Hello,

We run evening drawing classes and want a small wooden box for each student's place. It stands upright on the table, opens at the front and holds pencils and small things. We would order about 200 a year.

It has to take new pencils, 175 mm long, lying down. For glasses, eraser and sharpener we need a clear block of 140 mm wide, 80 mm high and 40 mm deep. Contents weigh up to 500 g. Shut, the box must go into our carton, which is 250 × 110 × 65 mm inside.

Our tables are shallow. With a drawing board in place there is only 120 mm free in front of the box, and it must open and shut within that. Students should open it without a tool, with a pull of no more than 10 N. It should stay shut by itself on the table and when carried upright.

The boxes get passed around, so please avoid sharp upright corners. People grab them with one hand across top and bottom, open or shut; allow for a 30 N squeeze. Empty, a box should weigh no more than 150 g. It is used indoors in dry rooms, opened about five times a day, and should last two years.

We can pay about €15 a box for making it, materials included, and we have no budget for tooling on top. How you build it is up to you.

Kind regards,
Marta
Studio manager

**Design reasoning**

**What the table and the carton ask**

The inside must hold a 175 mm pencil and a block of 140 × 80 × 40 mm. The outside must stay within 250 × 110 × 65 mm. Three loads matter:
- 500 g of contents, about 5 N, on the lower plate.
- A 30 N squeeze across the front edges of top and bottom. It is worst with the box open, when only the back joins them.
- About 3,650 openings (5 a day × 730 days).

**Getting round the corners without hardware or a press**

1. *One panel wraps round two flat plates.* The panel is the back, both round ends and the front. Top and bottom are identical plates with half-round ends.
   - A square box with two pinned doors needs four hinges plus catches, all bought and fitted, and it has sharp upright corners.
   - Bent laminated ends need a press form. At 200 boxes a year, each €1,000 of tooling adds €5 to a box in its first year, a third of the price.
   - Slits cut in the flat sheet make the ends flexible, so they serve as the hinges too. The €15 decides for this.

2. *Two doors, not one.* Each door is 79.5 mm long beyond its hinge. At worst, half the hinge is still wrapped and the rest is pulled straight. The door then reaches 38 + 79.5 − 27 = 91 mm in front of the shut face. One door about 160 mm long would reach about 171 mm, and there is only 120 mm.

3. *3 mm plywood throughout.* The box has 187 cm³ of wood, or about 100 g at 0.53 g/cm³ and 127 g in a denser plywood. The same outlines in 4 mm would weigh up to 169 g.

4. *Round ends of 24 mm radius, 160 mm between their centres.*
   - The plates are 48 mm deep and 208 mm long without fingers and tabs. With 4 mm fingers behind and 5 mm tabs in front, the carton allows a radius of 28 mm at most.
   - A 20 mm radius would just give the 40 mm of depth, but has room for only about 27 columns of links at the same pitch, each twisting 6.7° where ours twist 5.6°.
   - With 160 mm of straight back, a pencil lies 1.2 mm off it. With 130 mm it would fit only near mid-depth, with 3 mm to spare.

5. *The panel is 96 mm high.* Less two 3 mm plates, each set in 0.5 mm, that leaves 89 mm clear. The box stands on the panel's edges.

**Bending wood through 180°**

6. *33 rows of slits in each hinge.* They leave 32 columns of links, 2.05 mm wide and 17.75 mm long between 5 mm bridges. Each column twists 180 / 32 = 5.6°.
   - Where the links on both sides of a slit have twisted, its inside closes by 3 mm × 0.098 rad = 0.3 mm. The slits are therefore 0.4 mm wide.
   - With 25 rows the closing would be 0.39 mm, which leaves next to nothing of the slit.
   - Every second row runs out through the panel's edges, so no solid border has to bend.

7. *Start holes of 2.2 mm in the closed slits.* The shop's laser opens no hole under 0.7 of the thickness, or 2.1 mm. Each hole sits at the middle of its slit, beside the bridges of the next rows. There 2.26 mm of wood remains to the nearest slit, more than the width of a link.

**Keeping a springy door shut**

8. *The hinge is also the catch spring.* Each lattice is cut 1.8 mm shorter than its wrap. At an estimated 1.6 N/mm, still to be tested, it pulls the door away from the seam with about 3 N. At both ends of the door's free edge, an 8 mm ear bears on a tab of the plate there. Magnets would do this too, but they must be bought and let in.

9. *Seats in the tabs.* With friction of 0.4, a plain flank would hold 3 × 0.4 = 1.2 N, against an estimated spring-back of 0.7 N. So each ear settles into a seat 0.3 mm deep, with a ramp at 40° to the opening pull.
   - Opening takes about 3 × tan(40° + 22°) − 0.7 = 5 N.
   - A 60° ramp would need about 20 N, twice the limit.

10. *A seam of 1 mm.* It takes a fingernail. Each ear moves 0.3 mm toward it on opening, so both doors can open at once with 0.4 mm left.

11. *Tabs 7.5 mm wide and 5 mm long, in notches of 9.5 × 5 mm.* The tabs stand 2 mm proud of the doors, where square ends would be sharp to a hand. They are rounded to 1 mm, which also leads the ears on. At the seat there is 2.3 mm of play on the tab's other side, so the door can be drawn over it.

**Holding top and bottom to the back**

12. *Ten glued fingers on each plate.* They are 8.08 mm wide in 8 mm notches, so they hold the plate while the glue sets.
    - The notches are 3.5 mm deep and their floors set the spacing of the plates.
    - The fingers are 4 mm long and end 1 mm proud of the back, with that last 1 mm rounded so that no square corner stands out.
    - The squeeze gives 30 N × 48 mm = 1,440 N·mm. A plain butt joint 160 × 3 mm would take this as 6 MPa of tension on the glue alone. Fingers add glued flanks in shear.
    - If the ten finger roots carried it all evenly, they would see 1,440 / 121 mm³ = 12 MPa.

**Making 200 a year**

- Sheet: bought plywood, gauged for each batch, because the notches and the ears' seats follow its thickness. It must have no core voids where the lattices fall.
- Wrap panel: laser-cut flat, 475.6 × 96 mm, slits before outline. Each slit is cut out and back to reach 0.4 mm. A 1 mm router cutter would leave links of only 1.45 mm. The laser leaves the doors' free edges square, and on an open door each would be a sharp upright edge 96 mm long. They are sanded to a 1 mm round on both faces.
- Side plates: one laser-cut outline, two per box, no left or right.
- Bought: plywood and PVA glue. The wood stays bare.

**Putting it together**

1. Check that every slit is open, and flex the lattices gently.
2. Brush the soot off the glue faces and put a little glue into the back's notches.
3. With both doors open, press in one plate, then the other, with their tabs in line.
4. Wipe off spare glue and keep it out of the lattices and catches.
5. Stand an 89 mm block between the plates' front edges, latch both doors, clamp for 30 minutes and leave for a day.
6. Take out the block and try both catches.

**Check against the brief**

| Target | Verdict |
|---|---|
| 175 mm pencil | Met: 208 mm at mid-depth |
| Clear block 140 × 80 × 40 mm | Met: 160 × 89 × 48 mm between the round ends |
| Carton 250 × 110 × 65 mm | Met: 214 × 96 × 57 mm over fingers and tabs |
| 120 mm free in front | Met: 91 mm at most |
| Empty mass 150 g | Met: 100 g, or 127 g in denser plywood |
| No sharp upright corners | Met: 27 mm outside radius at the ends, and 1 mm rounds on the tabs, the finger ends and the doors' free edges. The 5 mm sides of the door notches stay square: the ears bear on one, and both lie inside the door's outline |
| 500 g contents, 30 N squeeze | To be tested |
| Opening pull 10 N | To be tested: about 5 N, perhaps 8 to 9 N on rough wood |
| Stays shut upright | To be tested |
| Two years' use | To be tested |
| Dry rooms | Met: bare plywood and PVA suit them |
| 200 a year | Met: no tooling needed |
| €15 | Not costed; one sheet, no hardware and no forms serve it |

**What we accept**

- The catches are light. A drop on to the doors opens them. Wood creeps, and with half the stretch lost the hold falls to about 1.5 × tan 62° − 0.7 = 2 N a door. A full box lying on its front puts about 2.5 N on each door, so it may open.
- A door pushed straight in lands on the tabs' ends. It must be drawn toward the seam first, with an estimated 6 N.
- Open doors spread sideways, to about 410 mm overall at rest and 476 mm if laid flat. They have no opening stop.

design.py (build123d, millimetres) builds the pieces and their assembly, and ends with product, the parts list, where each made piece names the folder of its shop programs. Its other words: joins: how the copies of a body hold; stops: copies that meet at the end of a range; order: each copy with the way it comes from, and how far; show: about six seconds of the product at work; limbs: a latch, tab or flap that bends as part of its piece; carries: the load of its use; yearly: how many are made in a year; spec: the ratings, loads, sizes and flows of such a product.

FILE: design.py
"""Plywood case: one panel with two lattice hinges wraps round two side plates."""

from math import pi, radians, tan

from build123d import *


T = 3  # sheet, as gauged for each batch: lattices, finger notches and the ears' seats follow it
RADIUS = 24  # round ends of the plates, and the inside of a shut hinge
STRAIGHT = 160  # between the centres of the round ends
HEIGHT = 96
RIM = 0.5  # the panel stands this far beyond each plate
ROUND = 1  # on upright edges that a hand meets: ends of tabs and fingers, and the doors' free edges

# Finger joints along the back
FINGERS, FINGER_PITCH, FINGER_W, FINGER_L = 10, 16, 8, 4
FINGER_GRIP = 0.08  # a finger is this much wider than its notch, and holds the plate while the glue sets
FINGER_LEAD = 0.3  # chamfer at the mouth of each notch

# Door catches: a door is drawn toward the seam and pressed over two tabs; its lattice is the spring that holds it
TAB_W, TAB_L = 7.5, 5
STRETCH = 1.8  # a lattice is cut this much shorter than its wrap, and pulls the ears on to the tabs with 3 N
SEAT, SEAT_ANGLE = 0.3, 40  # an ear settles this far into its tab's flank, and rides out up a ramp at about 5 N
SEAM = 1  # between the shut doors
EAR = 8  # from a door's free edge to its notches
NOTCH_W, NOTCH_DEPTH = 9.5, 5

# Lattice hinges
ROWS, BRIDGE = 33, 5
SLIT = 0.4  # links twist 5.6 degrees a row; the two beside a slit close it by 0.3 on the inside
EYE = 2.2  # start hole in each closed slit, as the laser opens none under 0.7 T; it lies between two bridges
OPEN_ANGLE = 47  # the curve that an open door keeps

HINGE = pi * (RADIUS + T / 2) - STRETCH  # free length of a lattice
OPEN_RADIUS = HINGE / radians(OPEN_ANGLE) - T / 2
LEFT, RIGHT = (-1, RADIUS, 180), (1, OPEN_RADIUS, OPEN_ANGLE)  # side, inside radius and angle of each hinge
DOOR = (STRAIGHT - SEAM) / 2
NOTCH_AT = DOOR - EAR - NOTCH_W / 2  # from the end of the hinge
TAB_AT = SEAM / 2 + EAR  # from the middle of the plate to where an ear bears on its tab

# Slits across the panel, from and to: closed rows alternate with rows that run out through the edges
QUARTER = (HEIGHT + BRIDGE) / 4
CLOSED_ROW = [(BRIDGE, (HEIGHT - BRIDGE) / 2), ((HEIGHT + BRIDGE) / 2, HEIGHT - BRIDGE)]
OPEN_ROW = [(0, QUARTER - BRIDGE / 2), (QUARTER + BRIDGE / 2, HEIGHT - QUARTER - BRIDGE / 2),
            (HEIGHT - QUARTER + BRIDGE / 2, HEIGHT)]


def on_hinge(hinge, share):
    """The middle of the sheet, from the back (share 0) to the door (share 1); x points to the door's free edge."""
    side, radius, angle = hinge
    centre = Pos(side * STRAIGHT / 2, RADIUS - radius)
    return centre * Rot(Z=-side * angle * share) * Pos(0, radius + T / 2) * Rot(Z=90 - side * 90)


def make_side_plate():
    ramp = SEAT / tan(radians(SEAT_ANGLE))
    with BuildPart() as plate:
        with BuildSketch() as outline:
            with Locations((TAB_AT - SEAT, -RADIUS)):  # catch tabs
                Rectangle(TAB_W, TAB_L, align=(Align.MIN, Align.MAX))
                Polygon((0, 0), (0, -T - ramp), (SEAT, -T), (SEAT, 0), align=None, mode=Mode.SUBTRACT)
            fillet(outline.vertices().group_by(Axis.Y)[0], ROUND)  # also leads the ear on to the tab
            mirror(about=Plane.YZ)
            SlotCenterToCenter(STRAIGHT, 2 * RADIUS)
            with Locations((0, RADIUS)), GridLocations(FINGER_PITCH, 0, FINGERS, 1):  # fingers, drawn from inside the plate
                RectangleRounded(FINGER_W + FINGER_GRIP, 2 * FINGER_L, ROUND)
        extrude(amount=T)
    return plate.part


def make_wrap_panel():
    back = Pos(0, RADIUS + T / 2)
    doors = [on_hinge(hinge, 1) for hinge in (LEFT, RIGHT)]
    with BuildPart() as panel:
        with BuildSketch():  # hinges, back and doors, seen from above
            with BuildLine():
                for hinge in (LEFT, RIGHT):
                    ThreePointArc(*(on_hinge(hinge, share).position for share in (0, 0.5, 1)))
            trace(line_width=T)
            with Locations(back):
                Rectangle(STRAIGHT, T)
            with Locations(*doors):
                Rectangle(DOOR, T, align=(Align.MIN, Align.CENTER))
        extrude(amount=HEIGHT)
        with Locations(back, back * Pos(Z=HEIGHT)), GridLocations(FINGER_PITCH, 0, FINGERS, 1):  # finger notches
            Box(FINGER_W, 2 * T, 2 * (RIM + T), mode=Mode.SUBTRACT)
        corners = panel.edges(Select.LAST).filter_by(Axis.Y).group_by(Axis.Z)
        chamfer(corners[0] + corners[-1], FINGER_LEAD)
        tips = [(door * Pos(DOOR, 0, HEIGHT / 2)).position for door in doors]  # middles of the doors' free edges
        uprights = panel.edges().filter_by(Axis.Z)
        fillet([edge for edge in uprights for tip in tips if (edge @ 0.5 - tip).length < T], ROUND)
        with Locations(*doors), Locations((NOTCH_AT, 0, 0), (NOTCH_AT, 0, HEIGHT)):  # catch notches
            Box(NOTCH_W, 2 * T, 2 * NOTCH_DEPTH, mode=Mode.SUBTRACT)
        for first, slits in enumerate((CLOSED_ROW, OPEN_ROW)):  # lattices
            rows = [on_hinge(hinge, row / (ROWS - 1)) for hinge in (LEFT, RIGHT) for row in range(first, ROWS, 2)]
            for start, end in slits:
                with Locations(*rows), Locations((0, 0, (start + end) / 2)):
                    Box(SLIT, 2 * T, end - start, mode=Mode.SUBTRACT)
                    if 0 < start and end < HEIGHT:
                        Cylinder(EYE / 2, 2 * T, rotation=(90, 0, 0), mode=Mode.SUBTRACT)
    return panel.part


if __name__ == "__main__":
    side_plate = make_side_plate()
    assembly = Compound(children=[
        Location((0, 0, 0)) * make_wrap_panel(),  # Wrap panel-1
        Location((0, 0, RIM)) * side_plate,  # Side plate-1
        Location((0, 0, HEIGHT - RIM - T)) * side_plate,  # Side plate-2
    ])

SWING = 180 - OPEN_ANGLE  # between shut and where a door rests; a hand can lay it on to flat
LEFT_OPEN, RIGHT_SHUT = (-1, OPEN_RADIUS + 2 * T, OPEN_ANGLE), (1, RADIUS, 180)
FAR = 2 * STRAIGHT  # beyond the panel


def limbs(name, start, end, boxes):
    """Each part turns about the centre that takes it from its place on one curve of the hinge to its place on the other."""
    shares, parts = {f"lattice {name} 1": 1 / 3, f"lattice {name} 2": 2 / 3, f"door {name}": 1}, []
    for (part, share), (x0, x1, y0, y1) in zip(shares.items(), boxes):
        a, b = on_hinge(start, share).position, on_hinge(end, share).position
        centre = (a + b) / 2 + (b - a).cross(Vector(0, 0, 1)) / 2 / tan(radians(SWING * share / 2))
        parts.append({"name": part, "of": "Wrap panel-1", "box": [[x0, y0, -1], [x1, y1, HEIGHT + 1]],
                      "at": list(centre), "axis": [0, 0, -1], "range": [0, SWING * share],
                      "after": {nearer["name"]: nearer["range"][1] for nearer in parts}})
    parts[-1]["holds_by"] = [f"door {name}", "Side plate-1"]  # the tabs of both plates hold it alike
    return parts


def swing(parts, end):
    return {"move": {part["name"]: part["range"][end] for part in parts}, "seconds": 1.5}


fold = on_hinge(LEFT, 1 / 6).position.X
first, middle, last = (on_hinge(RIGHT, sixths / 6).position.X for sixths in (1, 3, 5))
left = limbs("left", LEFT, LEFT_OPEN, [(-FAR, fold, 0, FAR), (-FAR, fold, -FAR, 0), (fold, 0, -FAR, 0)])
right = limbs("right", RIGHT, RIGHT_SHUT, [(first, middle, -FAR, FAR), (middle, last, -FAR, FAR), (last, FAR, -FAR, FAR)])

product = {
    "name": "Plywood case with living-hinge doors",
    "yearly": 200,
    "pieces": {
        "Wrap panel": {"folder": "wrap_panel", "material": "plywood", "finish": "cherry"},
        "Side plate": {"folder": "side_plate", "material": "plywood", "finish": "cherry"},
    },
    "joins": [["Side plate-1", "Wrap panel-1", "glue"], ["Side plate-2", "Wrap panel-1", "glue"]],
    "limbs": left + right,
    "stops": [{"joint": "door left", "at": 0, "between": ["door left", "Side plate-1"]},
              {"joint": "door right", "at": SWING, "between": ["door right", "Side plate-1"]}],
    # Glue goes on faces brushed free of soot, and sets with both doors shut and a block between the plates to keep them square
    "order": [
        {"put": ["Wrap panel-1"]},
        {"put": ["Side plate-1"], "from": [0, 0, -1], "travel": 10},
        {"put": ["Side plate-2"], "from": [0, 0, 1], "travel": 10},
    ],
    "show": [swing(right, 1), swing(left, 1), swing(right, 0), swing(left, 0)],
    "carries": [{"on": ["Side plate-1"], "newtons": 5}],
    "spec": {"size": [None, None, HEIGHT], "grams": 100,  # at 0.53 g/cm3
             "loads": [{"on": "Side plate-2", "newtons": 30, "way": [0, 0, -1],  # a hand's grip across the plates
                        "at": [STRAIGHT / 4, -RADIUS, HEIGHT - RIM]}]},
}
